**Background**

An operator of packing halls fills pallets from one conveyor and wants the work automated. It runs its machines itself and pays for their repairs. It needs a rotary palletizing robot cell: a robot arm that stacks cartons, with a turntable for the pallets. The conveyor reaches in over the table and ends 2.2 m from its centre, 2.0 m above the floor. Its end may slope by up to 20° in any direction. Fork trucks serve the table from one side only. Conveyor, fence and control cabinet are supplied separately.

**Goals**

- Handle 150 kg, gripping tool included, with a reach of 3,100 mm to the wrist centre.
- Hold eight pallets of 1,200 × 1,000 × 144 mm, each with a 5 mm slip sheet and two layers of four cartons. A carton is 590 × 480 × 520 mm and weighs 18 kg.
- Stack six cartons a minute, with the conveyor's end and the pallet being filled a quarter turn apart.
- Bring the next pallet round within 5 s, with all eight loaded.
- Let the operator change any motor of the arm on site without opening the gearing, and find the axis's zero again without measuring instruments.

**Constraints**

- Everything that stands on the floor, and the turning table, stays inside a circle of 6.5 m.
- Pallets stand no more than 400 mm above the floor.
- Nothing is delivered wider than 2.4 m or heavier than 2,000 kg in one lift. The whole cell weighs less than 5,500 kg without pallets.
- Supply: three-phase 400 V, 25 kW.
- The hall is dusty: the arm's gearing and electrical boxes meet IP65.
- The tool face follows ISO 9409-1-160-6-M10, so that the operator's other tools fit.
- Volume: 100 cells a year.

**Design reasoning**

**Reaching the lowest outer carton**

1. **The arm stands in the middle of the table.** Beside it, a base about 1 m wide would add to a table that sweeps 5.7 m, and the 6.5 m circle is lost. In the middle, the table brings each pallet to the arm, and trucks stay on their side.

2. **The pedestal is 2,300 high.** This puts the shoulder axis A2 at 3,050, near the wrist's 3,118 at the conveyor. The hardest place is an outer carton of the first layer, at a radius of 2,341 with the wrist 1,586 above the floor. A2 then stands at +7.6°, and its range ends at +10°. A pedestal 100 higher would need 12.8°.

3. **The column is a 914 × 12 tube.** Payload, wrist, forearm and link arm at full reach give about 14 kN m, and I allow nearly double for braking. The column tilts by 27,000 × 2.3 / (7.3 × 10⁸) = 0.085 mrad, or 0.3 mm at the tool.

4. **The arm has six axes.** A four-axis arm with a parallelogram is simpler, but holds its tool level and cannot meet a conveyor that slopes by 20°. The lengths are 350 + 1,250 + 1,501 = 3,101 mm.

**Holding 150 kg without a 12 kW shoulder**

5. **A gas-loaded cylinder helps A2.** Payload and wrist weigh 235 kg at 2.75 m, which is 6.3 kN m. The arm's own parts add about 5.5. A motor alone would need some 12 kW, against a supply of 25 for the whole cell. With the arm level the cylinder has about 175 bar on 1,863 mm², or 32.6 kN, at a lever of 232 mm. That takes off 7.6 kN m.

6. **The three main axes share one type of 5 kW motor, the three wrist axes one of 2.4 kW.** The operator stocks two kinds. Cycloidal reducers carry the joints on their own main bearings; A5 has a further bearing on its other side.

| Axis | Needed | Rated / peak, kN m |
|---|---|---|
| A1 | about 3,600 kg m² to 86°/s: 0.6 s at peak | 3.9 / 9.7 |
| A2 | arm level: 11.8 − 7.6 = 4.2 kN m; link arm raised 15°: 4.3 kN m | 4.95 / 13.4 |
| A3 | 4.3 kN m, tool down | 5.0 / 12 |
| A4, A5 | 150 kg hanging 0.86 m below the wrist, tilted 20°: 0.43 kN m | 1.1 / 2.5, 0.99 / 2.2 |
| A6 | about 10 kg m² to 184°/s in 0.3 s: 0.1 kN m | 0.6 / 1.4 |

At A2's peak, the 20 M16 screws on a 246 circle each hold 13,400 / 0.123 / 20 = 5.4 kN by friction. At a coefficient of 0.12 that takes 45 kN of preload; an M16 of class 12.9 gives over 100.

7. **The wrist motors sit behind the elbow.** At the wrist their 31 kg would add about 0.46 kN m to A3, which has only 0.3 to spare with the tool tilted 20°. The price is three concentric shafts, mitre gears and two belts. The shafts have sliding splines, so the aluminium arm can grow without moving the mitre gears.

**Turning eight pallets close to the floor**

8. **A slewing ring carries the table round the column.** Wheels on a floor rail would need a level track all round the hall floor. The ring needs one welded seat, with 3 mm of poured resin below and above to take up unevenness. The decks' treads end 319 above the floor.

9. **A 1.1 kW gear motor drives the ring's outer teeth.** It gives 450 N m × 236/24, about 3.95 kN m after losses. Eight loads of 170 kg at 2.03 m make 5,600 kg m², and I allow as much again for the table. Reaching 12°/s takes 0.6 s, and a 45° step about 4.4 s.

10. **The table is screwed together on site.** In one piece it would be 5.3 m across. It travels as a hub, eight spokes and eight decks, the widest 2,120. Weldments stray, so the M12 screws pass through holes of 20 under thick washers. Sloping struts hold the spokes near the pallets' middles.

**Gripping card that leaks**

11. **Twelve suction cups of 125 lie within one carton's top,** 560 × 425 on 590 × 480. At 0.35 bar below ambient they could pull 5.2 kN; a carton weighs 0.18 kN. A blower of 250 m³/h makes up for what leaks through the card; how well is to be tested.

**Cables and hoses across turning joints**

12. **The harness rises through A1's hollow axis** in a pipe of 96 bore. A box on the carousel holds the resolver converter and the motor terminals. One conduit climbs the link arm to the forearm. The tool hose has a sprung reserve of 200 mm, and the suction hose runs outside.

**Making a hundred a year**

- Base and carousel: ductile iron, sand-cast. Link arm, forearm, extension, fork and tilting body: A356, sand-cast, T6. The volume suits patterns rather than dies. Walls have about 1.5° of draft, and machined faces mostly 3 to 6 mm of stock.
- Pedestal and table: S355 plate and tube, cut, sawn, welded and painted. The pedestal's top is faced after welding.
- Decks: 4 mm S355, punched and embossed for grip.
- Gears: 16MnCr5, turned, hobbed and case-hardened.
- Drive shafts and highly loaded pins: 42CrMo4, turned, with ground seats.
- Suction plate and manifold: milled 6061. Hood: bent 5052.
- Hose box cover: thermoformed ABS with 3° of draft.
- Bought: motors, reducers, slewing ring, gear motor, bearings, seals, belts, mitre gears, accumulators, blower, cups and electrical fittings.

**Assembly and service**

1. Anchor the pedestal; fit the gear motor and bed the ring.
2. Lower the hub over the column, bed it, and screw on spokes and decks.
3. In the works, join base, A1 reducer and carousel round the cable pipe; hang the link arm on A2.
4. Build forearm and wrist, turning the gear wheels until the splines enter. Join them to the link arm.
5. Fit the motors with their pinions, then pin in the cylinder with the link arm upright, and charge it.
6. Fit boxes and harness, fill the oil, zero the axes, and lift the arm onto the pedestal. Gripper and hoses come last.

Each motor comes out with its own pinion, after the oil is drained where it stands above the opening. The motor also holds its axis's brake, so the arm is propped first, and for A2 also held down against the cylinder. A gauge pin that drops into a notch finds each axis's zero. The cylinder must be vented before its pins are drawn.

**Check against the brief**

- 150 kg: not yet shown for the drives. With the tool straight down A2 uses up to 4.3 of 4.95 kN m and A3 4.3 of 5.0, and a tilt of 20° adds 0.43 to each, which leaves about 5%. The arm's masses are estimates, so before release both sums must be redone with weighed parts, A2's also with cold gas in the cylinder; if one fails, that axis's motor or gearing must change. The strength of the arm's castings is to be tested.
- Reach: met, 3,101 mm.
- Conveyor sloping 20°: met; A5 then stands between 20° and 95° of its 125°, and A4 within 30°.
- Eight pallets, every carton: met, with 2.4° of A2 left at the worst place.
- Six cartons a minute: to be tested with the arm's drives capped to suit the supply. Two quarter-turn swings take about 3.2 of the 10 s.
- Next pallet in 5 s: 4.4 s calculated; to be tested loaded.
- Motor change: met for A1, A2, A3 and A6, whose gears of 65, 50, 50 and 70 pass openings of 76, 56, 60 and 74; to be tested for A4 and A5, whose pinions must slide out through the teeth of the wheels behind them. Zeroing: met.
- 6.5 m circle: met, 5.71 m. Pallet height: met, 319 mm.
- Delivery: met, 2,120 mm wide; the heaviest lift is the pedestal, about 1,650 kg. Whole cell: not yet shown; 4,985 kg is an estimate only 9% under the limit, and the pieces' masses must be added up before release.
- Supply: 400 V met. The motors' ratings add up to 25.5 kW, so 25 kW is missed if all run at rating together; the real draw is to be tested. Before release, the arm's drives must be capped so that, with table and blower running, the cell never draws more than 25 kW; this may lengthen the cycle.
- IP65 on the arm: to be tested. The table's open gear and the blower do not have it.
- Tool face: met, six M10 on a 160 circle, pilot 100, pin hole 10.

Weak spots that I accept, except the hatch:

- The gripper's hoses limit A1 to 90° each way, A4 to 180° each way and A6 to one turn.
- The hub plate's open hatch passes over the table pinion, so the drive must be locked out before anyone steps there. That is not enough: before release, a steel cover, screwed down so that it opens only with a tool, must close the hatch. The model still lacks both this cover and the cap on the arm's drives.
- The gears run on hobbed flanks; their noise is to be tested.

design.py (build123d, millimetres) builds the pieces and their assembly, and ends with product, the parts list, where each made piece names the folder of its shop programs. Its other words: bodies: what moves as one, the first standing still; joins: how the copies of a body hold; joints: a tree, each at 0 in the pose drawn; stops: copies that meet at the end of a range; loops: pins that close a linkage; couples: gears, screws, belts and cables; followers: pushed along until they touch; springs: their two ends; cables: drawn only; order: each copy with the way it comes from, and how far; show: about six seconds of the product at work; stands: false if it is held, hung or bolted down; mounted: what a wall, door or bench holds; pushed: stays until it is moved on; yearly: how many are made in a year; spec: the ratings, loads, sizes and flows of such a product; drives: what moves each axis; tools: tool points with their payload; tolerances: datums, sizes and fits that matter, by piece. Part 1 of 7:

FILE: design.py
"""Rotary palletizing cell: a six-axis arm of 150 kg payload and 3100 mm reach on a pedestal, inside an eight-station pallet turntable."""

import functools
import math
from bisect import bisect
from itertools import accumulate
from types import SimpleNamespace as Sizes

from build123d import *


# ---------------------------------------------------------------- axes
A2_OUT, A2_UP = 350, 750
LINK_LENGTH = 1250
ARM_LENGTH, ARM_DROP = 1500, 55
FLANGE_OUT = 230
POSE = Sizes(a1=-45, a2=-92, a3=102, a4=0, a5=80, a6=15, table=30)
# The arm's ranges. Its own harness follows them all; as on any dressed robot, the cell's program keeps the gripper's hoses within 90 each way on A1 and 180 on A4, and within the turn from -90 to 270 on A6.
RANGE = Sizes(a1=(-185, 185), a2=(-146, 10), a3=(-119, 155), a4=(-350, 350), a5=(-125, 125), a6=(-350, 350))

# ---------------------------------------------------------------- shop standards
PITCH = {3: 0.5, 4: 0.7, 5: 0.8, 6: 1, 8: 1.25, 10: 1.5, 12: 1.75, 16: 2, 20: 2.5, 24: 3}
CLEAR = {3: 3.4, 4: 4.5, 5: 5.5, 6: 6.6, 8: 9, 10: 11, 12: 13.5, 16: 17.5, 20: 22, 24: 26}
HEAD = {3: (5.5, 2.5), 4: (7, 3), 5: (8.5, 4), 6: (10, 5), 8: (13, 6), 10: (16, 8), 12: (18, 10), 16: (24, 14)}  # ISO 4762: head, key
DRAFT = 1.5
STOCK = 4  # on cast faces that are machined
WIDE_STOCK = 6  # on those that lie along the pull, and take their draft from it
TOOLING = 8  # holes by which the iron castings are screwed down for machining
EDGE = Sizes(plate=0.5, rough=1, by_hand=0.3)  # the chamfer on what a hand meets: milled on plate and narrow faces, milled on a cast or plasma-cut rim, and filed
PLAY = 0.05  # of a pilot in its bore, on the diameter
WIDE_PLAY = 0.16  # of the largest pilots
TIGHT = 0.04  # of a press fit
SNUG = 0.02  # of a keyed hub on a ground seat, which carries the reversing torque without its key
SLIP = 0.02  # the play of a keyed hub that is pushed on by hand
JOURNAL, HOUSING = 0.01, 0.008  # the mean interference of a bearing's rings on a k5 journal and in a K7 seat
THIN_HOUSING = 0.004  # the same (K6) for the thin bearings inside the wrist's shafts: both fits take 0.01 of their C3 clearance of 0.011 to 0.025
LEAD_IN = Sizes(high=1.5, angle=20)  # the cone over which a seal or a spline goes on
KEY = Sizes(w=5, long=16, sunk=3, hub=2.3)  # DIN 6885 A 5 x 5 x 16
LONG_KEY = Sizes(w=6, long=25, sunk=3.5, hub=2.8)  # DIN 6885 A 6 x 6 x 25
CIRCLIP = {15: Sizes(t=1, groove=14.3, slot=1.1, back=2.2, lug=3.6, gap=2.4), 17: Sizes(t=1, groove=16.2, slot=1.1, back=2.3, lug=3.8, gap=3),
           18: Sizes(t=1.2, groove=17, slot=1.3, back=2.4, lug=3.9, gap=3.2), 20: Sizes(t=1.2, groove=19, slot=1.3, back=2.6, lug=4, gap=3.6),
           25: Sizes(t=1.2, groove=23.9, slot=1.3, back=3, lug=4.4, gap=4), 30: Sizes(t=1.5, groove=28.6, slot=1.6, back=3.5, lug=5, gap=4.2),
           38: Sizes(t=1.75, groove=36, slot=1.85, back=4.2, lug=5.8, gap=5), 40: Sizes(t=1.75, groove=37.5, slot=1.85, back=4.4, lug=6, gap=5),
           62: Sizes(t=2, groove=59, slot=2.15, back=6, lug=7.5, gap=7), 70: Sizes(t=2.5, groove=67, slot=2.65, back=6.6, lug=8.1, gap=8)}  # DIN 471
WASHER = {12: (13, 24, 2.5), 16: (17, 30, 3)}  # ISO 7089, 300 HV
THICK_WASHER = {8: (8.4, 21, 4), 10: (10.5, 25, 4), 12: (13, 30, 6)}  # DIN 7349
GASKET = Sizes(t=1.5, gap=1.2)  # flat rubber, free and squeezed
PLUG = Sizes(m=18, pitch=1.5, long=12, collar=23, spot=26)  # DIN 908
# An axis is zeroed where the pin of its cartridge drops into the notch on the other link: A1 -90, A2 -90, A3 90, A4 to A6 0.
GAUGE = Sizes(m=10, long=10, d=20, high=26, spot=22, pin=4, tip=17, seat=18)  # seat: over the notch's face
NOTCH = Sizes(deep=2, long=8, boss=40)  # a vee of 90 degrees

# ---------------------------------------------------------------- pedestal and turntable
PEDESTAL_HIGH = 2300
COLUMN = Sizes(d=914, wall=12)
FOOT = Sizes(d=1960, t=30, hole=700, anchors=1850, count=12, anchor=28)
TOP = Sizes(d=940, t=47, raw=50, hole=300, island=640)  # faced after welding, all but the island inside the robot's base
SEAT = Sizes(d=1260, hole=850, z=197, t=30)  # the column stands on it, and it on a short length of the same tube
GROUT = 3  # the slewing ring is levelled, then bedded in poured resin below and above
GUSSET = Sizes(t=15, foot=200, head=160, nose=30)
SLEW = Sizes(bore=1130, race=1254, high=70, step=10, module=6, teeth=236, inner=1190, inner_n=24, outer=1320, outer_n=36)
SLEW_PINION = Sizes(teeth=24, bore=50, key=14, wide=60, seat=48, z=242, bearing=120)  # the backlash is set in the play of the gear motor's holes
TABLE_MOTOR = Sizes(box=(200, 220, 165), feet=(160, 270), foot=20, d=150, long=380)
STATIONS = 8
HUB = Sizes(d=2100, bore=1240, t=20, hatch=230, hatch_at=880, hatch_angle=225)
SPOKE = Sizes(w=100, wall=4, r0=900, r1=2850)
BEAM = Sizes(w=80, wall=3, inner=1450, outer=2570)
POST = Sizes(w=80, wall=4, at=810, top=1100)
STRUT = Sizes(w=50, wall=3, slope=31, z=1040)
# The table travels as a hub, eight spokes with their struts, and eight decks with their beams, and is screwed together on site.
TABLE_LUG = Sizes(long=80, wide=55, t=12, hole=30, hub=990, access=32)
SITE = Sizes(hole=20, gap=6)  # the weldments stray: each M12 screw has 4 of play all round under a thick washer, and each beam ends short of the spokes
STRUT_JOINT = Sizes(wide=140, high=80, pad=12, plate=8, screws=100)
DECK = Sizes(t=4, r0=1420, r1=2650, gap=35)
TREAD = Sizes(long=36, wide=6, high=2, pitch=70, margin=75)  # embossed, and coarser than a rolled tread plate's
PALLET = Sizes(long=1200, wide=1000, high=144, at=2030, sheet=5)
CARTON = (590, 480, 520)
BLOWER = Sizes(angle=220, z=1260, d=320, high=620, back=505, ears=(360, 240), plate=8, riser=1140, bend=80)
BLOWER_BRACKET = Sizes(wide=410, high=300, t=8)
COLUMN_CLAMP = Sizes(angle=-37, z=2210)
BLOWER_FEED = Sizes(angle=194, z=1410, m=20, pitch=1.5)

# ---------------------------------------------------------------- bought drives
MAIN_MOTOR = Sizes(square=192, flange=18, body=180, long=300, pilot=180, pcd=215, m=12, shaft=32, reach=58, key=10, key_high=3, end=10, stator=160, rotor=94, journal=40, brake=120, plug=36)
WRIST_MOTOR = Sizes(square=126, flange=12, body=114, long=200, pilot=110, pcd=130, m=8, shaft=24, reach=50, key=8, key_high=3, end=8, stator=100, rotor=58, journal=30, brake=84, plug=26)
# Cycloidal reducers; z runs from the output face to the input. f0 to f1: the case's flange; plate: the carrier's two plates.
GEAR1 = Sizes(flange=490, body=430, carrier=370, long=150, f0=55, f1=85, plate=36, pcd=460, n=16, m=12, out=320, out_n=12, out_m=16, out_deep=28, input=140, cranks=3, ratio=42.52)
GEAR2 = Sizes(flange=400, body=340, carrier=290, long=145, f0=50, f1=80, plate=36, pcd=370, n=32, m=12, out=246, out_n=20, out_m=16, out_deep=28, input=40, cranks=3, ratio=242.73)
GEAR3 = Sizes(flange=336, body=282, carrier=236, long=125, f0=48, f1=78, plate=30, pcd=309, n=24, m=12, out=200, out_n=24, out_m=12, out_deep=24, input=32, cranks=3, ratio=270.176)
GEAR4 = Sizes(flange=216, body=186, carrier=166, long=96, f0=14, f1=32, plate=30, pcd=201, n=16, m=8, out=148, out_n=24, out_m=10, out_deep=22, input=84, cranks=0, ratio=101)
GEAR5 = Sizes(flange=186, body=156, carrier=130, long=70, f0=44, f1=62, plate=22, pcd=171, n=12, m=8, out=96, out_n=12, out_m=10, out_deep=0, input=40, cranks=0, ratio=91, anvil=20)
GEAR6 = Sizes(flange=186, body=156, carrier=130, long=70, f0=25, f1=43, plate=24, pcd=171, n=12, m=8, out=76, out_n=8, out_m=10, out_deep=20, input=40, cranks=0, ratio=61)
RING_PINS, CORD = 40, 3.53
MOTOR_SEAL = (50, 72, 8)
ROTOR_SEAL = Sizes(high=5, wide=3, z=-2)  # each motor's own lip seal, which keeps the gear oil from its winding and brake
A4_INPUT_SEAL, A5_INPUT_SEAL = (68, 90, 10), (GEAR5.input, 52, 7)
INPUT_SCREW_SEAT = MAIN_MOTOR.reach + 12

# ---------------------------------------------------------------- base and carousel
BASE = Sizes(face=250, cone=(730, 490), neck=404, shoulder=215, wall=18, rim=790, rim_t=30, foot=(140, 210), foot_at=388, foot_t=40, bolts=(420, 60), window=(170, 84), window_z=122, ceiling=216)
TOWER = Sizes(x=-430, wide=270, top=245, opening=(180, 130), z=140, plate=(236, 176, 8), screws=(210, 152))
# A1's trailing stop: a dog on the carousel pushes a finger along a slot to its end, which allows more than a whole turn
A1_STOP = Sizes(r=325, size=(134, 256), top=330, screws=(102, 218), travel=80, finger=36, tip=365, foot=(76, 20), sleeve=50, play=0.5, dog=44, dog_r=355)
A1_DRAIN = Sizes(r=120, angle=30, d=14, ring=(21, 2.5))  # through the base's deck and the reducer's carrier
PIPE = Sizes(d=110, bore=96, seat=106, flange=(124, 4), collar=(116, 24), groove=(110.3, 258, 4.8), top=500, seal=(110, 130, 12))
HARNESS_CLAMP = Sizes(x=-122, size=(26, 112, 48), drop=60, screws=90, cables=((24, 18), (10, -10), (10, -28)))  # under the base's deck, ahead of the pipe
A1_SPUR = Sizes(module=2.5, pinion=24, wheel=108, wide=30, z=420, pilot=130, pcd=160, n=6, hub=50)
BELL = Sizes(d=504, skirt=408, crown=300, top=482, room=(436, 404), gear_room=(288, 456), motor_face=486)
DRUM2 = Sizes(d=448, shroud=(390, 310), end=170, out_face=-135, motor_face=75, floor=43)
NECK = [(340, 60, 232, -125, 125, 3.5, 0), (430, 88, 335, -118, 135, 3.5, 0), (520, 106, 455, -88, 125, 3.5, 0), (620, 136, 530, -50, 100, 3.5, 0), (740, 150, 550, -44, 70, 3.5, 0)]  # z, x0, x1, y0, y1
TAIL_ROOT = (-150, 400)
TAIL = [(-30, -108, 108, -85, 128, 3.5, 0), (100, -100, 100, -72, 134, 3.5, 0), (260, -80, 80, -62, 134, 3.5, 0), (430, -66, 66, -56, 132, 3.5, 0), (513, -64, 64, -54, 130, 3.5, 0)]  # along it, across it, -y
IRON_WALL = 16
A2_STOPS = [(153, -229), (-77, -264)]  # from the axis
STOP = Sizes(d=70, boss=90, face=-125, long=70, pin=45, seat=70, head=56)  # a polyurethane sleeve on a hardened pin, which stands in a bore
# Converter and terminal box. A wall at split parts the board from the terminals; pad: where the carousel's pad lies under it
BOX = Sizes(long=360, wide=270, high=88, wall=10, floor=12, lid=4, eaves=2, split=0, at=(-338, 590), y=84, pad=(-50, 25), fix=(50, 70))
# Feed-through terminals on a rail, with a lane of 60 for the cores on each side; poles: (count, pitch) of the large and the small ones
STRIP = Sizes(poles=((10, 10), (24, 5)), wide=46, high=48, rail=(35, 244, 4), screws=233, entry=28)
# The conduit's two fittings grip its corrugations, and their inserts seal and hold the arm's power and signal harness: (diameter, off the axis)
CONDUIT = Sizes(harnesses=((24, 14), (19, -15)), d=70, long=50, insert=20, flange=76, flange_t=6, screws=62, spigot=58, end=435, foot=(30, 54))
BOARD = Sizes(long=150, wide=110, t=1.6, holes=(140, 100), stand=12, rows=(-22, -46), tool_out=33)

# ---------------------------------------------------------------- counterbalance
BALANCER = Sizes(pivot=(-460, 725), y=-200, lever=245, wide=96, r=50, foot=62, head=(416, 471), tall=128, ports=105, duct=444, ties=70, tie_long=445, tube=76, bore=63, sunk=12, rod=40, piston=32, rod_long=510, eye=90, eye_pin=30)
PIVOT_PIN = Sizes(d=45, seat=60, head=64, bush=(50, 40))
ROD_GUIDE = Sizes(d=50, long=25, lip=5, wiper=5, seal=7, groove=8, port=5, port_at=28.5)
ROD_SKIN = Sizes(under=0.04, chrome=0.02, ra=0.2, soft_end=10)  # under: its size with the chrome on, 40 f7 for seal and bush; soft_end: left unhardened at each shoulder
TUBE_RING, PISTON_RING = (71, 3), (21, 3)  # O-rings, in grooves 4 wide and 2.5 deep
FLASK = Sizes(d=116, long=200)
PLACARD = Sizes(x=(300, 470), high=250, t=2, r=8, stand=15, screws=(450, 36))  # the white plate beside the accumulators

# ---------------------------------------------------------------- link arm: x from A2 to A3, z to the rear
LINK_ROWS = [(-186, -272, -146, -186, 186, 5, 0), (40, -276, -146, -184, 184, 5, 0), (140, -288, -146, -170, 170, 5, 0), (260, -304, -152, -148, 148, 4.5, 0), (420, -322, -168, -133, 133, 4, 0),
             (700, -342, -204, -123, 123, 4, 0), (930, -350, -234, -125, 125, 4, 0), (1100, -352, -242, -138, 138, 4.5, 0), (1220, -352, -244, -149, 149, 5, 0), (1400, -352, -244, -150, 150, 5, 0)]
LINK = Sizes(wall=26, top_face=-235, web=30, low_mouth=284, top_mouth=232, cover_face=-284, cover=330, cover_t=10, cover_pcd=310, elbow_face=-356, clamp_at=370, clamp_face=-332, lug=42, lugs=((-268, -225), (-175, -140)))

# ---------------------------------------------------------------- forearm: x along A4, from under A3
ARM_ROWS = [(-186, -156, 156, -168, 122, 4, 0), (-100, -160, 170, -157, 122, 4, 0), (0, -162, 182, -146, 122, 3.6, 0), (150, -160, 178, -130, 121, 3.1, 0),
            (350, -146, 150, -120, 118, 2.7, 0), (600, -124, 122, -114, 114, 2.3, 0), (760, -113, 113, -112, 112, 2, 0), (832, -112, 112, -112, 112, 2, 0)]  # x, z0, z1, -y
ARM = Sizes(rear=-180, front=826, flange=24, wall=15, drum=348, motor_face=160, bulkhead=(-110, -76), floor=-102, pad=188, posts=(350, 90, 45), junction=365, junction_face=160)
SIDE_PAD = Sizes(x=620, y=-124, d=32)  # a spare fixing for a hose clamp, shut by a screw
A3_STOP = Sizes(r=258, angle=18, face=-222)
MOTOR_PLATE = Sizes(t=22, y=(-118, 164), high=300, r=60, screws=[(y, way * z) for y, z in ((-98, 22), (40, 132), (112, 112)) for way in (1, -1)], dowels=[(78, 124), (-100, -52)])
WRIST_SPUR = Sizes(module=2, pinion=33, wheel=60, wide=12, hub=44, noses=(74, 46, 22))
EXTENSION = Sizes(long=400, d=230, wall=12, skirt=219, web=22, hole=110, pilot=190, spigot=5.5, pcd=150, n=12)
# Concentric shafts: (diameter, to x) from the rear end; keyed: the steps that have a key. At the rear each has a circlip, a wheel, a bearing, and a seal for the spur gears' oil.
# At the front each ends in a spline (module, teeth) that slides in the socket of its extension, so that the light-alloy arm may grow without moving the mitre gears
A4_SHAFT = Sizes(x0=-134, steps=[(62 - SLIP, -129.15), (59, -127), (62 - SLIP, -109.5), (65 + JOURNAL, -92), (68, -72), (66, 660)], spline=(1, 60), keyed=(2,), bore=48, inner=(40, 52, 7), inner_seal=(42, 50, 7), bearing=(65, 100, 18), seal=(68, 90, 10))
A5_SHAFT = Sizes(x0=-156, steps=[(38 - SLIP, -152.85), (36, -151), (38 - SLIP, -133.5), (40 + JOURNAL, -127), (42, -116), (44, 693), (40 + JOURNAL, 700), (37.5, 701.85), (40 + JOURNAL, 704)],
                 spline=(1, 36), keyed=(2,), bore=24, inner=(17, 26, 5), inner_seal=(19, 25, 4))
A6_SHAFT = Sizes(x0=-176, steps=[(15 - SLIP, -174.1), (14.3, -173), (15 + SNUG, -155.5), (17 + JOURNAL, -151), (19, -142), (22, 739), (17 + JOURNAL, 744), (16.2, 745.1), (17 + JOURNAL, 747)], spline=(0.8, 19), keyed=(2,))
# neck: the hob's run-out; nose: a pilot; over: what the socket's teeth are longer at each end; room: for the chips behind them; slide: before the nose meets the floor.
SPLINE = Sizes(neck=14, long=16, nose=10, over=2, room=10, slide=4)
SHAFT_END_PLAY = 0.3  # of an inner shaft between its two bearings
BEARING_RETAINER = Sizes(d=160, bore=95, t=3, pcd=144)
# The extension shafts belong to the wrist. The reducer's crank locates A4's; a ball bearing in the fork's root locates A5's, and in its nose a needle and ball bearing locates A6's, each right behind its mitre gear
A4_FRONT = Sizes(d=76, socket=68.5, bore=50, land=1116, lead=1, seat=62, shoulder=1138, end=1205)
A5_FRONT = Sizes(d=48, seat=42, seat_long=22, bearing=(45, 85, 19), seal=(50, 58, 4), spacer=(1197, 1212), collar=54, passage=78, core=72, play=0.1)
A6_FRONT = Sizes(d=22, bearing=(17, 30, 18), inner_wide=20, seal=(20, 28, 4))
# A bearing in the arm extension's web carries the middle of all three shafts; its outer ring is free to slide (H7). x: its rear face; edge: behind the circlip's groove
A4_MIDDLE = Sizes(bearing=(70, 110, 20), x=824, edge=5, core=104)
MIDDLE_CLIP = CIRCLIP[A4_MIDDLE.bearing[0]]
SNAP_RING = Sizes(t=1.5, back=2.3, groove=31, slot=1.6)  # SB 30, for bores
HOSE_BOX = Sizes(x=(-170, 480), wide=350, z=250, floor=8, high=123, wall=3, r=140, lanes=112, front=24, post=40, draft=3, clamp=(360, -155))
RETRACTOR = Sizes(wire=5, outer=78, fitted=330, seat=20, rods=96, rod=12, pillar=15, stroke=200, collar=(66, 10))
HOSE = Sizes(black=60, grey=54, tool=56, apart=76)
CLAMP = Sizes(thick=26, axis=42, high=80, seat=70)
STRAP = Sizes(d=10, wrist=(1160, -218, -95), elbow=(970, -400, 0))

# ---------------------------------------------------------------- wrist: from the point where A4, A5 and A6 meet
FORK = Sizes(root=-278, flange=176, flange_t=16, cross=-203.7, gap=75, floor=92, near=138, far=154, small=68, big=110, waist=56, rim=14, belt_room=(-39, 46), barrel=110, web=44, cover=8,
             buffer=(-180, 48), buffer_seat=30, buffer_boss=(22, 25), port=(-222, 50), ring=93, pressure_plate=6)
HEAD_BODY = Sizes(r=84, near=-72, far=48, barrel=(112, 159), out_face=202, bearing=50)
CARTRIDGE = Sizes(d=78, s=(50, 100), flange=100, flange_t=8, pcd=90, ring=(73, 3), ring_at=80)
TRUNNION = Sizes(s=(60, 98), pcd=62, bearing=(80, 100, 10), at=80, ring=(49, 2))
CROSS_BEARING, INPUT_BEARING = (20, 42, 12), (25, 52, 15)
INPUT_CLIP = CIRCLIP[INPUT_BEARING[0]]
INPUT_RETAINER = Sizes(d=72, bore=45, t=3, pcd=61, pinch=0.1)  # pinch: what the bearing stands out of its seat
CROSS_SEAL = (20, 35, 7)  # between a cross shaft's bearings: the inner one runs in oil, the outer one is sealed and greased
SHIM = Sizes(t=1, small=21, large=52)  # a pack to DIN 988 behind each mitre gear sets its mounting distance
MITRE_SEAT = Sizes(d=15, long=18)
DOG = Sizes(d=4, long=1.5, at=7)  # of the set screw in the large driving gear's hub, ISO 4028
MITRE_SMALL = Sizes(module=2, teeth=22, face=9, hub=26, back=34)
MITRE_LARGE = Sizes(module=3, teeth=24, face=14, hub=62, back=47, drive_back=54)
PULLEY = Sizes(teeth=24, pitch=8, wide=28, belt=20, bore=18, near=106, far=122, end=3)  # HTD 8M
# A toothed roller inside the belt, which is never bent backward. It takes up 0.6 of the belt's 600 as it stands, and 0.1 to 1.4 when turned on its eccentric
ROLLER = Sizes(teeth=22, hub=30, wide=25, x=-128, z=10.1, throw=4, boss=36, seat=15)
GAUGE_BAR = Sizes(x=(122, 229), wide=22, t=12, screws=(131, 149), gauge=218)  # carries A6's cartridge over the tool flange's rim
TOOL_FLANGE = Sizes(d=200, pcd=160, n=6, pilot=100, recess=16, pin=10)  # ISO 9409-1-160-6-M10

# ---------------------------------------------------------------- gripper: z up from the tool flange
ADAPTER = Sizes(d=200, t=20, bore=70)
HOOD = Sizes(t=6, top=(280, 240), foot=(800, 50), spread=270, r=10, window=((400, 230), (0.25, 0.75)), screws=(-360, -120, 120, 360))
PLATE = Sizes(long=860, wide=700, t=12, z=-300, r=30)
MANIFOLD = Sizes(x=(-260, 380), wide=370, t=20, duct=20, deep=10, inlet=(310, -75), r=20)
CUP = Sizes(d=125, high=56, m=16, pitch=(145, 150), count=(4, 3))

# ---------------------------------------------------------------- sizes that follow
SEAT_TOP = SEAT.z + SEAT.t
SLEW_Z = SEAT_TOP + GROUT
SLEW_TOP = SLEW_Z + SLEW.step + SLEW.high
HUB_Z = SLEW_TOP + GROUT
DECK_TOP = HUB_Z + DECK.t + TREAD.high
HALF_SECTOR = 180 / STATIONS
SLEW_CENTRES = SLEW.module * (SLEW.teeth + SLEW_PINION.teeth) / 2
A1_CENTRES = A1_SPUR.module * (A1_SPUR.pinion + A1_SPUR.wheel) / 2
WRIST_CENTRES = WRIST_SPUR.module * (WRIST_SPUR.pinion + WRIST_SPUR.wheel) / 2
PULLEY_D, ROLLER_D = (teeth * PULLEY.pitch / math.pi - 1.37 for teeth in (PULLEY.teeth, ROLLER.teeth))  # over the teeth
A4_FACE = ARM_LENGTH + FORK.root
APEX = ARM_LENGTH + FORK.cross
X, Y, Z = Vector(1, 0, 0), Vector(0, 1, 0), Vector(0, 0, 1)
CENTRE = [(0, 0)]


# ================================================================ patterns and outlines
def polar(r, angle):
    return r * math.cos(math.radians(angle)), r * math.sin(math.radians(angle))


def ring_of(pcd, n, first=0):
    return [polar(pcd / 2, first + 360 * k / n) for k in range(n)]


def corners(w, h, x=0, y=0):
    return [(x + a * w / 2, y + b * h / 2) for a, b in ((1, 1), (-1, 1), (-1, -1), (1, -1))]


def on(origin, normal, x_dir=None):
    """The plane through origin that looks along normal; its x is X, or Y on a plane that looks along X."""
    return Plane(origin=origin, x_dir=x_dir or (Y if abs(normal.X) > 0.99 else X), z_dir=normal)


def spots(plane, points):
    return [plane.location * Pos(x, y) for x, y in points]


def hull(*circles):
    """The outline round circles (x, y, r), given anticlockwise; one with a negative r presses it in from outside."""
    normals = []
    for (x0, y0, r0), (x1, y1, r1) in zip(circles, circles[1:] + circles[:1]):
        normals.append(math.degrees(math.atan2(y1 - y0, x1 - x0) - math.acos((r0 - r1) / math.hypot(x1 - x0, y1 - y0))))
    with BuildSketch() as sketch:
        with BuildLine():
            arcs = [CenterArc((x, y), r, a, (b - a) % 360) if r > 0 else CenterArc((x, y), -r, a + 180, -((a - b) % 360)) for (x, y, r), a, b in zip(circles, normals[-1:] + normals, normals)]
            for a, b in zip(arcs, arcs[1:] + arcs[:1]):
                Line(a @ 1, b @ 0)
        make_face()
    return sketch.sketch


def rounded_box(w, h, r, x=0, y=0):
    return hull(*[(a, b, r) for a, b in corners(w - 2 * r, h - 2 * r, x, y)])


def spur_outline(module, teeth, backlash=0.08, addendum=1):
    """Involute teeth of 20 degrees, the first on +x; backlash and addendum are in modules."""
    pitch, angle = module * teeth / 2, math.radians(20)
    base, tip, root = pitch * math.cos(angle), pitch + addendum * module, pitch - 1.25 * module
    involute = lambda a: math.tan(a) - a
    half = lambda r: math.degrees((math.pi / 2 - backlash) / teeth + involute(angle) - involute(math.acos(min(base / r, 1))))
    low = max(base, root)
    radii, foot = (low, (low + tip) / 2, tip), math.degrees(0.7 * (low - root) / root)
    edges = []
    for k in range(teeth):
        mid = 360 * k / teeth
        rise, fall = [polar(r, mid - half(r)) for r in radii], [polar(r, mid + half(r)) for r in radii[::-1]]
        edges += [Edge.make_three_point_arc(*rise), Edge.make_line(rise[-1], fall[0]), Edge.make_three_point_arc(*fall)]
        edges.append(Edge.make_line(polar(root, mid + half(low) + foot), polar(root, mid + 360 / teeth - half(low) - foot)))
        if low > root:
            edges += [Edge.make_three_point_arc(*[polar(root + up * (low - root), mid + way * (half(low) + out * foot)) for up, out in ((1, 0), (0.32, 0.29), (0, 1))]) for way in (1, -1)]
    return Face(Wire(edges))


# ================================================================ plain features
def spun(points, plane=Plane.XY):
    """The solid that the section (r, z) gives round the plane's normal."""
    return Solid.revolve(Face(Wire.make_polygon([(r, 0, z) for r, z in points])), 360, Axis.Z).moved(plane.location)


def revolved(points, plane=Plane.XY, mode=Mode.ADD):
    add(spun(points, plane), mode=mode)


def disc(d, z0, z1, bore=0, plane=Plane.XY, at=CENTRE, mode=Mode.ADD):
    one = spun([(bore / 2, z0), (d / 2, z0), (d / 2, z1), (bore / 2, z1)])
    add([one.moved(place) for place in spots(plane, at)], mode=mode)


def block(x, y, z, mode=Mode.ADD):
    add(Solid.make_box(x[1] - x[0], y[1] - y[0], z[1] - z[0], Plane((x[0], y[0], z[0]))), mode=mode)


def drafted(outline, plane, high, edge=0, draft=DRAFT):
    """The outline drawn up from the plane with draft, its top edge rounded."""
    solid = Solid.extrude_taper(outline.face().moved(plane.location), plane.z_dir * high, draft).solid()
    return solid.fillet(edge, solid.faces().sort_by(Axis(plane.origin, plane.z_dir))[-1].edges()) if edge else solid


def boss(d, plane, low, high, edge=4):
    """A round boss that is d across on the plane, and drafted both ways to low and high."""
    lean = math.tan(math.radians(DRAFT))
    solid = spun([(0, low), (d / 2 + low * lean, low), (d / 2, 0), (d / 2 - high * lean, high), (0, high)], plane)
    ends = solid.faces().filter_by(GeomType.PLANE)
    return solid.fillet(edge, ends.edges()) if edge else solid


def boxed(w, wall, long, ends=(0, 0)):
    """A square hollow section along z from 0 to long, its ends mitred about y."""
    with BuildPart() as bar:
        with BuildSketch(Plane.XY.offset(-w)):
            RectangleRounded(w, w, 2 * wall)
            RectangleRounded(w - 2 * wall, w - 2 * wall, wall, mode=Mode.SUBTRACT)
        extrude(amount=long + 2 * w)
        for z, mitre, keep in ((0, ends[0], Keep.TOP), (long, ends[1], Keep.BOTTOM)):
            split(bisect_by=Plane((0, 0, z), z_dir=(-math.tan(math.radians(mitre)), 0, 1)), keep=keep)
    return bar.part


def gasket(outline, window, screws):
    """At its free thickness."""
    with BuildPart() as sheet:
        with BuildSketch():
            add(outline)
            add(window, mode=Mode.SUBTRACT)
            with Locations(*screws):
                Circle(CLEAR[5] / 2, mode=Mode.SUBTRACT)
        extrude(amount=GASKET.t)
    return sheet.part


# ================================================================ machined features
# Each takes its metal off the piece being built and notes itself for the machinist. The plane looks toward the tool;
# over: how far metal may stand above the plane; was: the diameter of the cored hole.
FEATURES = []


def noted(kind, plane, tools=(), **sizes):
    FEATURES.append(Sizes(kind=kind, plane=plane, **sizes))
    if tools:
        add(list(tools), mode=Mode.SUBTRACT)


def copies_of(section, plane, at):
    one = spun(section)
    return [one.moved(place) for place in spots(plane, at)]


def face(plane, size, over=STOCK, was=0):
    """An open face, round (size is its diameter) or oblong (w, h)."""
    w, h = size if isinstance(size, tuple) else (size, size)
    tool = Solid.make_box(w, h, over + 2).moved(plane.location * Pos(-w / 2, -h / 2)) if isinstance(size, tuple) else Solid.make_cylinder(w / 2, over + 2, plane)
    noted("face", plane, [tool], size=size, over=over, was=was)


def bore(plane, d, deep, was=0, over=0, lead=1, at=CENTRE):
    """A round seat with a flat floor and a lead-in."""
    mouth = [(d / 2, -lead), (d / 2 + lead, 0)] if lead else []
    noted("bore", plane, copies_of([(0, -deep), (d / 2, -deep), *mouth, (d / 2 + lead, over + 1), (0, over + 1)], plane, at), d=d, deep=deep, was=was, over=over, lead=lead, at=at)


def spigot(plane, d, high, outer, over=0):
    """The ring that is cut away round a pilot, whose top lies in the plane."""
    noted("spigot", plane, copies_of([(d / 2, -high), (outer / 2, -high), (outer / 2, 1), (d / 2 - 2, 1), (d / 2, -1)], plane, CENTRE), d=d, deep=high, outer=outer, over=over)


def spot_face(plane, d, at=CENTRE, over=STOCK):
    noted("spot", plane, copies_of([(0, 0), (d / 2, 0), (d / 2, over + 1), (0, over + 1)], plane, at), d=d, over=over, at=at)


def point_of(d):
    return d / 2 * math.tan(math.radians(20))


def drill(plane, d, deep, at=CENTRE, over=0):
    noted("drill", plane, copies_of([(0, -deep - point_of(d)), (d / 2, -deep), (d / 2, over + 1), (0, over + 1)], plane, at), d=d, deep=deep, over=over, at=at)


def ream(plane, d, deep, at=CENTRE):
    core = d - 0.3
    section = [(0, -deep - 1 - point_of(core)), (core / 2, -deep - 1), (core / 2, -deep), (d / 2, -deep), (d / 2, -0.5), (d / 2 + 0.5, 0), (0, 0)]
    noted("ream", plane, copies_of(section, plane, at), d=d, core=core, deep=deep, at=at)


def tap(plane, m, deep, at=CENTRE, pitch=None, drilled=None):
    pitch = pitch or PITCH[m]
    core, drilled = round(m - pitch + 0.01, 1), drilled or deep + math.ceil(2 * pitch)
    section = [(0, -drilled - point_of(core)), (core / 2, -drilled), (core / 2, -deep), (m / 2, -deep), (m / 2, 0.5), (0, 0.5)]
    noted("tap", plane, copies_of(section, plane, at), m=m, pitch=pitch, core=core, deep=deep, drilled=drilled, at=at)


def groove(plane, w, deep, *runs):
    """Slots with round ends, each from one point to another."""
    tools = [Solid.extrude(hull((*a, w / 2), (*b, w / 2)).face().moved(plane.location * Pos(0, 0, -deep)), plane.z_dir * (deep + 1)) for a, b in runs]
    noted("groove", plane, tools, w=w, deep=deep, runs=runs)


def pocket(plane, w, h, r, deep, x=0, y=0):
    noted("pocket", plane, [Solid.extrude(rounded_box(w, h, r, x, y).face().moved(plane.location), plane.z_dir * -deep)], w=w, h=h, r=r, deep=deep, x=x, y=y)


def milled_outline(outline, plane, thick, edge=0):
    """A plate under the plane, milled all round, its top edge chamfered."""
    plate = Solid.extrude(outline.face().moved(plane.location), plane.z_dir * -thick)
    add(plate.chamfer(edge, None, plate.faces().sort_by(Axis(plane.origin, plane.z_dir))[-1].edges()) if edge else plate)
    noted("outline", plane, outline=outline.face(), deep=thick, edge=edge)


def rims(plane, mouths=0):
    """The outline and the widest holes of the largest face that lies in the plane."""
    flat = faces().filter_by(GeomType.PLANE).filter_by(plane).filter_by(lambda f: abs(plane.to_local_coords(f.center()).Z) < 0.01).sort_by(SortBy.AREA)[-1]
    return [flat.outer_wire(), *flat.inner_wires().sort_by(SortBy.LENGTH, reverse=True)[:mouths]]


def chamfered(plane, wide, mouths=0):
    """The chamfer mill runs round the rims of a face."""
    wires = rims(plane, mouths)
    chamfer([edge for wire in wires for edge in wire.edges()], wide)
    noted("rim", plane, wires=[wire.moved(plane.location.inverse()) for wire in wires], wide=wide)


def filed(plane, mouths=0, only=lambda edge: True):
    """The same by hand, where no machine takes the piece or reaches the edge."""
    chamfer([edge for wire in rims(plane, mouths) for edge in wire.edges() if only(edge)], EDGE.by_hand)


def filed_arc(plane):
    """The longest arc of a face's outline, where it runs out into the casting at both ends."""
    arc = rims(plane)[0].edges().sort_by(SortBy.LENGTH)[-1].trim(0.01, 0.99)
    out, far = (arc @ 0 - arc.arc_center).normalized(), 1 + EDGE.by_hand
    file = Face(Wire.make_polygon([arc @ 0 + out * u + plane.z_dir * v for u, v in ((-far, 1), (1, 1), (1, -far))]))
    add(Solid.sweep(file, arc), mode=Mode.SUBTRACT)


def port(plane, drilled, over=STOCK, deep=PLUG.long + 3):
    """The seat and thread of a screw plug, drilled on into the oil room."""
    spot_face(plane, PLUG.spot, over=over)
    tap(plane, PLUG.m, deep, pitch=PLUG.pitch, drilled=drilled)


def gauge_seat(plane, over=STOCK, deep=15):
    """The thread goes right through its ear."""
    spot_face(plane, GAUGE.spot, over=over)
    tap(plane, GAUGE.m, deep)


def notch(plane):
    """A zeroing notch along the plane's x, with the cutter's round ends."""
    half, r = NOTCH.long / 2, NOTCH.deep + 0.5
    side = Face(Wire.make_polygon([(-half, 0, -NOTCH.deep), (-half, r, 0.5), (-half, 0, 0.5)]))
    parts = [Solid.extrude(side, X * NOTCH.long), Solid.revolve(side, 180, Axis((-half, 0, 0), Z))]
    vee = parts[0].fuse(parts[1], *[part.rotate(Axis.Z, 180) for part in parts]).clean()
    noted("notch", plane, [vee.moved(plane.location)], deep=NOTCH.deep, at=[(-half, 0), (half, 0)])


def ring_seat(plane, d, cord, was=0):
    """The recess of an O-ring that seals between two faces, squeezed by a quarter."""
    bore(plane, d + 2 * cord, 0.75 * cord, was=was, lead=0)


def stop_core(plane):
    """A stop pin's seat is cored, so that its boss is no thicker than the wall that feeds it."""
    return spun([(0, STOCK), (STOP_CORE / 2, STOCK), (STOP_CORE / 2, STOCK - STOP.seat), (0, STOCK - STOP.seat)], plane)


def stop_seat(plane, at=CENTRE):
    bore(plane, STOP.pin + PLAY, STOP.seat, at=at)
    tap(plane.offset(-STOP.seat), 16, 36, at)


def stepped(z0, steps, way, leads=None):
    """The line (r, z) along steps (diameter, to z), with its outer corners broken 0.5; way is 1 outside, -1 in a bore. leads: the height of the lead-in at each corner (diameter, z) that has one."""
    line, radii = [], [d / 2 for d, _ in steps]
    for k, (d, z1) in enumerate(steps):
        r = d / 2
        for z, inward in ((z0, 1), (z1, -1)):
            broken = d > 0 and (k - inward not in range(len(steps)) or way * (r - radii[k - inward]) > 0.9)
            lead = (leads or {}).get((d, z))
            high, long = (lead, round(lead / math.tan(math.radians(LEAD_IN.angle)))) if lead else (0.5, 0.5)
            line += [(r - high * way, z), (r, z + long * inward)][::inward] if broken else [(r, z)]
        z0 = z1
    return line


def turned(z0, outside, inside=None, leads=None):
    """A turned body along z; outside and inside are steps (diameter, to z) from z0."""
    inside = inside or [(0, outside[-1][1])]
    revolved(stepped(z0, outside, 1, leads) + stepped(z0, inside, -1, leads)[::-1])
    noted("turn", Plane.XY, z0=z0, outside=outside, inside=inside, leads=leads)


def undercut(d, z0, z1, was):
    """A groove in a bore along z, which is was across."""
    noted("undercut", Plane.XY, [Solid.make_cylinder(d / 2, z1 - z0, Plane.XY.offset(z0))], d=d, z0=z0, z1=z1, was=was)


def hobbed(module, teeth, z0, z1):
    blank = Solid.make_cylinder(module * (teeth / 2 + 2), z1 - z0, Plane.XY.offset(z0))
    gaps = blank.cut(Solid.extrude(spur_outline(module, teeth).moved(Pos(0, 0, z0 - 1)), Z * (z1 - z0 + 2)))
    noted("hob", Plane.XY, gaps.solids(), module=module, teeth=teeth, z0=z0, z1=z1)


def keyway(w, to, z0, z1):
    """A hub's keyway, on +x (DIN 6885)."""
    noted("broach", Plane.XY, [Solid.make_box(to, w, z1 - z0, Plane((0, -w / 2, z0)))], w=w, to=to, z0=z0, z1=z1)


def inner_teeth(module, teeth, z0, z1):
    outline = spur_outline(module, teeth, 0, 1.25)
    noted("spline", Plane.XY, [Solid.extrude(outline.moved(Pos(0, 0, z0 - 1)), Z * (z1 - z0 + 2))], outline=outline, z0=z0, z1=z1)


def key_seat(d, z, key=KEY):
    """The seat of a key on +x of a shaft along z, with its middle at z."""
    half = (key.long - key.w) / 2
    groove(on((round(d) / 2, 0, z), X, Z), key.w, key.sunk, ((-half, 0), (half, 0)))


def key_place(d, z, key=KEY):
    return on((round(d) / 2 - key.sunk, 0, z), X, Z).location


# ================================================================ flowing bodies
def section(x, y0, y1, z0, z1, n, mid, slope, side):
    """The outline across X at x: y0 to y1 wide at height mid, z0 to z1 high. n: 2 an ellipse, 3 full, 6 nearly square; (above, below) if they differ. Both halves lean in from mid by slope, the draft."""
    y, half, edges = (y0 + y1) / 2, (y1 - y0) / 2, []
    for high, power in zip((z1 - mid, z0 - mid), n if isinstance(n, tuple) else (n, n)):
        if abs(high) < 1e-6:
            edges.append(Edge.make_line((x, y1, mid), (x, y0, mid)))
            continue
        lean = min(slope * abs(high), 0.6 * half)
        turns = [k * math.pi / 400 for k in range(401)]
        rise = [abs(math.sin(t)) ** (2 / power) if 0 < k < 400 else 0 for k, t in enumerate(turns)]
        fine = [Vector(x, y + (half - lean * r) * math.copysign(abs(math.cos(t)) ** (2 / power), math.cos(t)), mid + high * r) for t, r in zip(turns, rise)]
        run = [0, *accumulate((b - a).length for a, b in zip(fine, fine[1:]))]
        spots = [(bisect(run, s := run[-1] * k / 12) - 1, s) for k in range(1, 12)]
        points = [fine[0], *(fine[i] + (fine[i + 1] - fine[i]) * ((s - run[i]) / (run[i + 1] - run[i])) for i, s in spots), fine[-1]]
        ways = [Vector(0, -lean, way * high).normalized() * (run[-1] / 12) for way in (1, -1)]
        edges.append(Edge.make_spline(points, ways, parameters=list(range(13)), scale=False))
    return Wire([edges[side < 0], Edge.make_line((x, y0, mid), (x, y1, mid))] if side else edges)


def rounded(s, depth, how):
    """Rows that close the end s over depth: a "dome", a barrel about "y" or "z" (which narrows at its tip, for draft), or "flat" with an edge of that radius."""
    x, y0, y1, z0, z1, n, mid = s
    y, out = (y0 + y1) / 2, []
    for f in (0.12, 0.2, 0.3, 0.4, 0.5, 0.6, 0.7, 0.8, 0.87, 0.93, 0.97, 0.99, 1):
        fy, fz = {"dome": (f, f), "y": (1, f), "z": (f, 1 - (1 - f) ** 4 * 1.3), "flat": (1, 1)}[how]
        edge = abs(depth) * (1 - f) * (how == "flat")
        out.append((x + depth * (1 - math.sqrt(1 - f * f)), y + (y0 - y) * fy + edge, y + (y1 - y) * fy - edge, mid + (z0 - mid) * fz + edge, mid + (z1 - mid) * fz - edge, n, mid))
    return out


def even(rows):
    """Rows at even steps, on curves that pass through the given ones and never overshoot them: a loft through uneven sections bulges."""
    flat = [(*r[:5], *(r[5] if isinstance(r[5], tuple) else (r[5], r[5])), r[6]) for r in rows]
    steps = [math.hypot(b[0] - a[0], max(abs(v - u) for u, v in zip(a[1:5], b[1:5]))) for a, b in zip(flat, flat[1:])]
    rates = [[(v - u) / h for u, v in zip(a, b)] for a, b, h in zip(flat, flat[1:], steps)]
    slopes = [rates[0], *([2 * p * q / (p + q) if p * q > 0 else 0 for p, q in zip(a, b)] for a, b in zip(rates, rates[1:])), rates[-1]]
    out, count = [], min(max(round(sum(steps) / 15), 20), 40)
    for i in range(count):
        s, k = i * sum(steps) / (count - 1), 0
        while k < len(steps) - 1 and s > steps[k]:
            s, k = s - steps[k], k + 1
        t, h = s / steps[k], steps[k]
        r = [(1 + 2 * t) * (1 - t) ** 2 * a + t * (1 - t) ** 2 * h * p + t * t * (3 - 2 * t) * b + t * t * (t - 1) * h * q for a, b, p, q in zip(flat[k], flat[k + 1], slopes[k], slopes[k + 1])]
        out.append((*r[:5], (r[5], r[6]), r[7]))
    return out


def laid(rows, wall, start, end, past):
    rows = [(*r[:5], r[5] if len(r) > 5 else 2.5, r[6] if len(r) > 6 else (r[3] + r[4]) / 2) for r in rows]
    if wall:
        slope = lambda k, i: (rows[min(k + 1, len(rows) - 1)][i] - rows[max(k - 1, 0)][i]) / (rows[min(k + 1, len(rows) - 1)][0] - rows[max(k - 1, 0)][0])
        rows = [(r[0], *(r[i] + wall * math.hypot(1, slope(k, i)) * (1 if i % 2 else -1) for i in range(1, 5)), *r[5:]) for k, r in enumerate(rows)]
    for way, how in ((1, start), (-1, end)):
        first, rest = (rows[0], rows[1:]) if way > 0 else (rows[-1], rows[-2::-1])
        first = (first[0] + way * (wall if how else -past * bool(wall)), *first[1:])
        rows = ((rounded(first, way * max(how[0] - wall, 1), how[1]) if how else [first]) + rest)[::way]
    return even(rows)


def body(rows, wall=0.0, start=None, end=None, side=0, past=1.0, draft=1.5, at=Plane.XY):
    """A smooth solid along X through rows (x, y0, y1, z0, z1, n, mid); n and mid may be left off; mid = z0 (a flat bottom) is for solid bodies with square or dome ends only.
    start, end: (depth, "dome", "y", "z" or "flat") closes that end inside the first or last x, round or with an edge radius, and the next row lies further in than depth; None cuts it square and leaves it open.
    With wall: the room inside, which runs past an open end. side: 1 or -1 gives only what lies above or below mid; a room then reaches 1 past it, so that a half shell is the one less the other. at: where X, Y and Z lie."""
    rows = [(*r[:6], r[6] - side * bool(wall)) for r in laid(rows, wall, start, end, past)]
    near = [(rows[max(k - 1, 0)], rows[min(k + 1, len(rows) - 1)]) for k in range(len(rows))]
    steep = [min(math.hypot(1, max(abs(b[1] - a[1]), abs(b[2] - a[2])) / (b[0] - a[0])), 4) for a, b in near]
    return Solid.make_loft([at * section(*r, math.tan(math.radians(draft)) * s, side) for r, s in zip(rows, steep)])


# ================================================================ base
BASE_UNDER = on((0, 0, 0), -Z)
BASE_TOP = on((0, 0, BASE.face + 5), Z)
BASE_CEILING = on((0, 0, BASE.face - 30), -Z)
TOWER_FACE = on((TOWER.x, 0, TOWER.z), -X, -Y)
BASE_BOLTS = [(Rot(0, 0, 45 + 90 * k) * Pos(BASE.bolts[0], way * BASE.bolts[1])).position for k in range(4) for way in (1, -1)]
BASE_BOLTS = [(p.X, p.Y) for p in BASE_BOLTS]
BASE_TOOLING = Sizes(feet=ring_of(2 * BASE.bolts[0], 4, 45), deck=ring_of(230, 4, 45))
TOWER_TOP = on((-A1_STOP.r, 0, TOWER.top - STOCK), Z)
CLAMP_SEAT = on((HARNESS_CLAMP.x, 0, BASE_CEILING.origin.Z), -Z)
HARNESS_CLAMP_SCREWS = corners(0, HARNESS_CLAMP.screws)[::2]
DRAIN_AT = polar(A1_DRAIN.r, A1_DRAIN.angle)
DRAIN_PORT, DRAIN_SEAT = on((*DRAIN_AT, BASE_CEILING.origin.Z), -Z), on((*DRAIN_AT, BASE.face), Z)


@functools.cache
def base_outside():
    (foot, head), floor = BASE.cone, Plane.XY.offset(-STOCK)
    with BuildPart() as base:
        revolved([(0, -STOCK), (BASE.rim / 2, -STOCK), (BASE.rim / 2 - 1, BASE.rim_t), (foot / 2, BASE.rim_t), (head / 2, BASE.shoulder + 15),
                  (BASE.neck / 2 + 1, BASE.shoulder + 20), (BASE.neck / 2, BASE.face + 5 + STOCK), (0, BASE.face + 5 + STOCK)])
        fillet([e for e in base.edges().filter_by(GeomType.CIRCLE) if 0 < e.center().Z < BASE.face], 8)
        pad = drafted(rounded_box(*BASE.foot, 40, BASE.foot_at), floor, BASE.foot_t + 2 * STOCK, 4)
        add([pad.rotate(Axis.Z, 45 + 90 * k) for k in range(4)])
        add(drafted(rounded_box(260, TOWER.wide, 14, TOWER.x + 130 - WIDE_STOCK), floor, TOWER.top + STOCK, 8, 1.05))
    return base.part


@functools.cache
def base_room():
    foot, head = (d / 2 - BASE.wall * 1.3 for d in BASE.cone)
    with BuildPart() as room:
        revolved([(0, -STOCK), (foot, -STOCK), (foot, BASE.rim_t), (head + 10, BASE.ceiling), (0, BASE.ceiling)])
        fillet([e for e in room.edges().filter_by(GeomType.CIRCLE) if e.center().Z > 0], 12)
        disc(PIPE.seat - 2 * STOCK, BASE.ceiling - 1, BASE.face + 5 + STOCK)
        window = Solid.extrude(rounded_box(*BASE.window, 25).face().moved(on((200, 0, BASE.window_z), X).location), X * 220)
        add([window.rotate(Axis.Z, 45 + 90 * k) for k in range(4)])
        add(Solid.extrude(rounded_box(*TOWER.opening, 20).face().moved(TOWER_FACE.offset(12).location), X * 260))
        add(Solid.extrude(rounded_box(TOWER.wide - 2 * BASE.wall, BASE.ceiling - BASE.wall - 8, 14, 0, (BASE.ceiling + BASE.wall + 8) / 2 - 4).face().moved(on((TOWER.x + BASE.wall + 4, 0, 0), X).location), X * 200))
    return room.part

def make_base():
    with BuildPart() as base:
        add(base_outside())
        add(base_room(), mode=Mode.SUBTRACT)
        face(BASE_UNDER, 2 * BASE.foot_at + BASE.foot[0] + 50, was=670)
        spot_face(BASE_CEILING, 28, ring_of(GEAR1.out, GEAR1.out_n))
        face(BASE_TOP, BASE.neck + 4, was=PIPE.seat - 2 * STOCK)
        bore(BASE_TOP, GEAR1.carrier + WIDE_PLAY, 5, was=PIPE.seat - 2 * STOCK)
        bore(BASE_TOP.offset(-5), PIPE.flange[0] + 1, PIPE.flange[1], was=PIPE.seat - 2 * STOCK, lead=0)
        bore(BASE_TOP.offset(-5 - PIPE.flange[1]), PIPE.seat, BASE.face - BASE.ceiling - 3, was=PIPE.seat - 2 * STOCK)
        drill(BASE_TOP.offset(-5), CLEAR[16], 32, ring_of(GEAR1.out, GEAR1.out_n))
        spot_face(Plane.XY.offset(BASE.foot_t), 48, BASE_BOLTS)
        drill(Plane.XY.offset(BASE.foot_t), CLEAR[24] - 1, BASE.foot_t + 0.3, BASE_BOLTS)
        drill(Plane.XY.offset(BASE.foot_t + STOCK), TOOLING, BASE.foot_t + 2 * STOCK + 1, BASE_TOOLING.feet)
        drill(BASE_TOP.offset(-5), TOOLING, BASE.face - BASE.ceiling + 1, BASE_TOOLING.deck)
        spot_face(CLAMP_SEAT, 28, HARNESS_CLAMP_SCREWS)
        tap(CLAMP_SEAT, 8, 15, HARNESS_CLAMP_SCREWS)
        port(DRAIN_PORT, 32)
        ring_seat(DRAIN_SEAT, *A1_DRAIN.ring)
        pocket(TOWER_TOP.offset(STOCK), A1_STOP.size[0] + 2, TOWER.wide + 24, 11, STOCK)
        tap(TOWER_TOP, 16, 26, corners(*A1_STOP.screws))
        face(TOWER_FACE.offset(0).shift_origin((TOWER.x, 0, TOWER.top / 2)), (TOWER.wide + 4, TOWER.top + 4), over=WIDE_STOCK)
        tap(TOWER_FACE, 6, 14, corners(*TOWER.screws))
        for plane in (BASE_UNDER, BASE_TOP, TOWER_FACE):
            filed(plane)
    return base.part


# ================================================================ carousel
BELL_Z = BASE.face + GEAR1.f1
BELL_UNDER = on((0, 0, BELL_Z), -Z)
A1_MOTOR_FACE = on((0, A1_CENTRES, BELL.motor_face), Z)
PIPE_SEAL_FACE = on((0, 0, BELL.top - 2), Z)
A2_SEAT = on((A2_OUT, DRUM2.out_face + GEAR2.f1, A2_UP), -Y)
A2_MOTOR_FACE = on((A2_OUT, DRUM2.motor_face, A2_UP), Y)
A2_STOP_FACE = on((A2_OUT, STOP.face, A2_UP), -Y)
PIVOT_FACE = on((BALANCER.pivot[0], BALANCER.y + BALANCER.wide / 2 + 0.25, BALANCER.pivot[1]), -Y)
TAIL_PLANE = on((TAIL_ROOT[0], 0, TAIL_ROOT[1]), -Y, Vector(BALANCER.pivot[0] - TAIL_ROOT[0], 0, BALANCER.pivot[1] - TAIL_ROOT[1]).normalized())
NECK_PLANE = on((0, 0, 0), Y, Z)
BOX_FACE = on((BOX.at[0], BOX.y, BOX.at[1]), Y, TAIL_PLANE.x_dir)
CAROUSEL_PORTS = [on((0, -105, BELL.top - 2), Z), *(A2_MOTOR_FACE.shift_origin((A2_OUT, DRUM2.motor_face, A2_UP + way * 128)) for way in (1, -1))]
A1_GAUGE_R, A2_GAUGE_AT = 270, (150, -149, 200)  # the latter on the link arm
A1_GAUGE = on((0, -A1_GAUGE_R, A1_STOP.top + GAUGE.seat), Z)
A2_NOTCH = on((A2_OUT - A2_GAUGE_AT[2], A2_GAUGE_AT[1] + GAUGE.seat, A2_UP + A2_GAUGE_AT[0]), -Y, Vector(-A2_GAUGE_AT[2], 0, A2_GAUGE_AT[0]).normalized())
BELL_TOOLING = corners(262, 392)
PIVOT_CORE, STOP_CORE = PIVOT_PIN.d - 2 * STOCK, STOP.pin - 2 * STOCK
A2_STOP_SEATS = [A2_STOP_FACE.shift_origin(A2_STOP_FACE.from_local_coords(at)) for at in A2_STOPS]
TAIL_WINDOW, NECK_WINDOW = (-308, 560), (205, 520)


def motor_screws(motor):
    return ring_of(motor.pcd, 4, 45)


def motor_seat(plane, motor, was, deep):
    bore(plane, motor.pilot + PLAY, 5, was=was)
    tap(plane, motor.m, deep, motor_screws(motor))


def bell():
    low = BELL_Z - WIDE_STOCK
    solid = spun([(0, low), (BELL.d / 2, low), (BELL.d / 2, BELL.skirt + 8), (BELL.crown / 2, BELL.top), (0, BELL.top + 5)])
    return solid.fillet(40, [e for e in solid.edges().filter_by(GeomType.CIRCLE) if BELL.skirt < e.center().Z < BELL.top + 1])


def drum2():
    seat, r = A2_SEAT.origin.Y - STOCK, DRUM2.d / 2
    solid = spun([(0, seat), (r - 2, seat), (r, 0), (r - 2, 70), (DRUM2.shroud[0] / 2, DRUM2.end), (0, DRUM2.end)], on((A2_OUT, 0, A2_UP), Y))
    return solid.fillet(14, [e for e in solid.edges().filter_by(GeomType.CIRCLE) if e.center().Y > 1])


@functools.cache
def carousel_outside():
    with BuildPart() as carousel:
        add(bell())
        add(drum2())
        add(body(NECK, at=NECK_PLANE))
        add(body(TAIL, end=(64, "z"), at=TAIL_PLANE))
        block((-400, 400), (-300, 300), (200, BELL_Z - WIDE_STOCK), Mode.SUBTRACT)
        add(drafted(rounded_box(240, 110, 14, 0, -BELL.motor_face + 45), on((0, 0, 0), Y), A1_CENTRES + 102, 8))
        chin = hull((0, 0, 190), *[(x, z, 50) for x, z in A2_STOPS[::-1]])
        add([drafted(chin, on((A2_OUT, 0, A2_UP), -Y), 20, 8), drafted(chin.mirror(Plane.XZ), on((A2_OUT, 0, A2_UP), Y), 20, 8)])
        add([boss(STOP.boss, on((A2_OUT + x, 0, A2_UP + z), -Y), -26, STOCK - STOP.face) for x, z in A2_STOPS])
        add(boss(NOTCH.boss, A2_NOTCH.offset(A2_NOTCH.origin.Y), -10, STOCK - A2_NOTCH.origin.Y))
        for way in (1, -1):
            add(drafted(hull((0, 0, 24), (-40, 0, 30)), on(A2_NOTCH.offset(A2_NOTCH.origin.Y).origin, Y * way, A2_NOTCH.x_dir), 20, 8))
            add(drafted(rounded_box(125, 134, 8, A1_STOP.dog_r - 62.5, -way * (BELL_Z + 68)), on((0, 0, 0), Y * way), A1_STOP.dog / 2, 3))
        add(drafted(rounded_box(40, 17, 5, 0, A1_GAUGE.origin.Z - 4), on((0, -230, 0), -Y), A1_GAUGE_R - 214, 2))
        add(boss(96, PIVOT_FACE.offset(PIVOT_FACE.origin.Y), -10, STOCK - PIVOT_FACE.origin.Y))
        add(drafted(rounded_box(170, 126, 20), BOX_FACE.offset(-BOX.y), BOX.y + STOCK, 4))
        wide = DRUM2.shroud[1] / 2
        revolved([(0, STOCK), (wide - 8, STOCK), (wide - 3, STOCK + 5), (wide, 100), (0, 100)], A2_MOTOR_FACE, Mode.SUBTRACT)
    return carousel.part
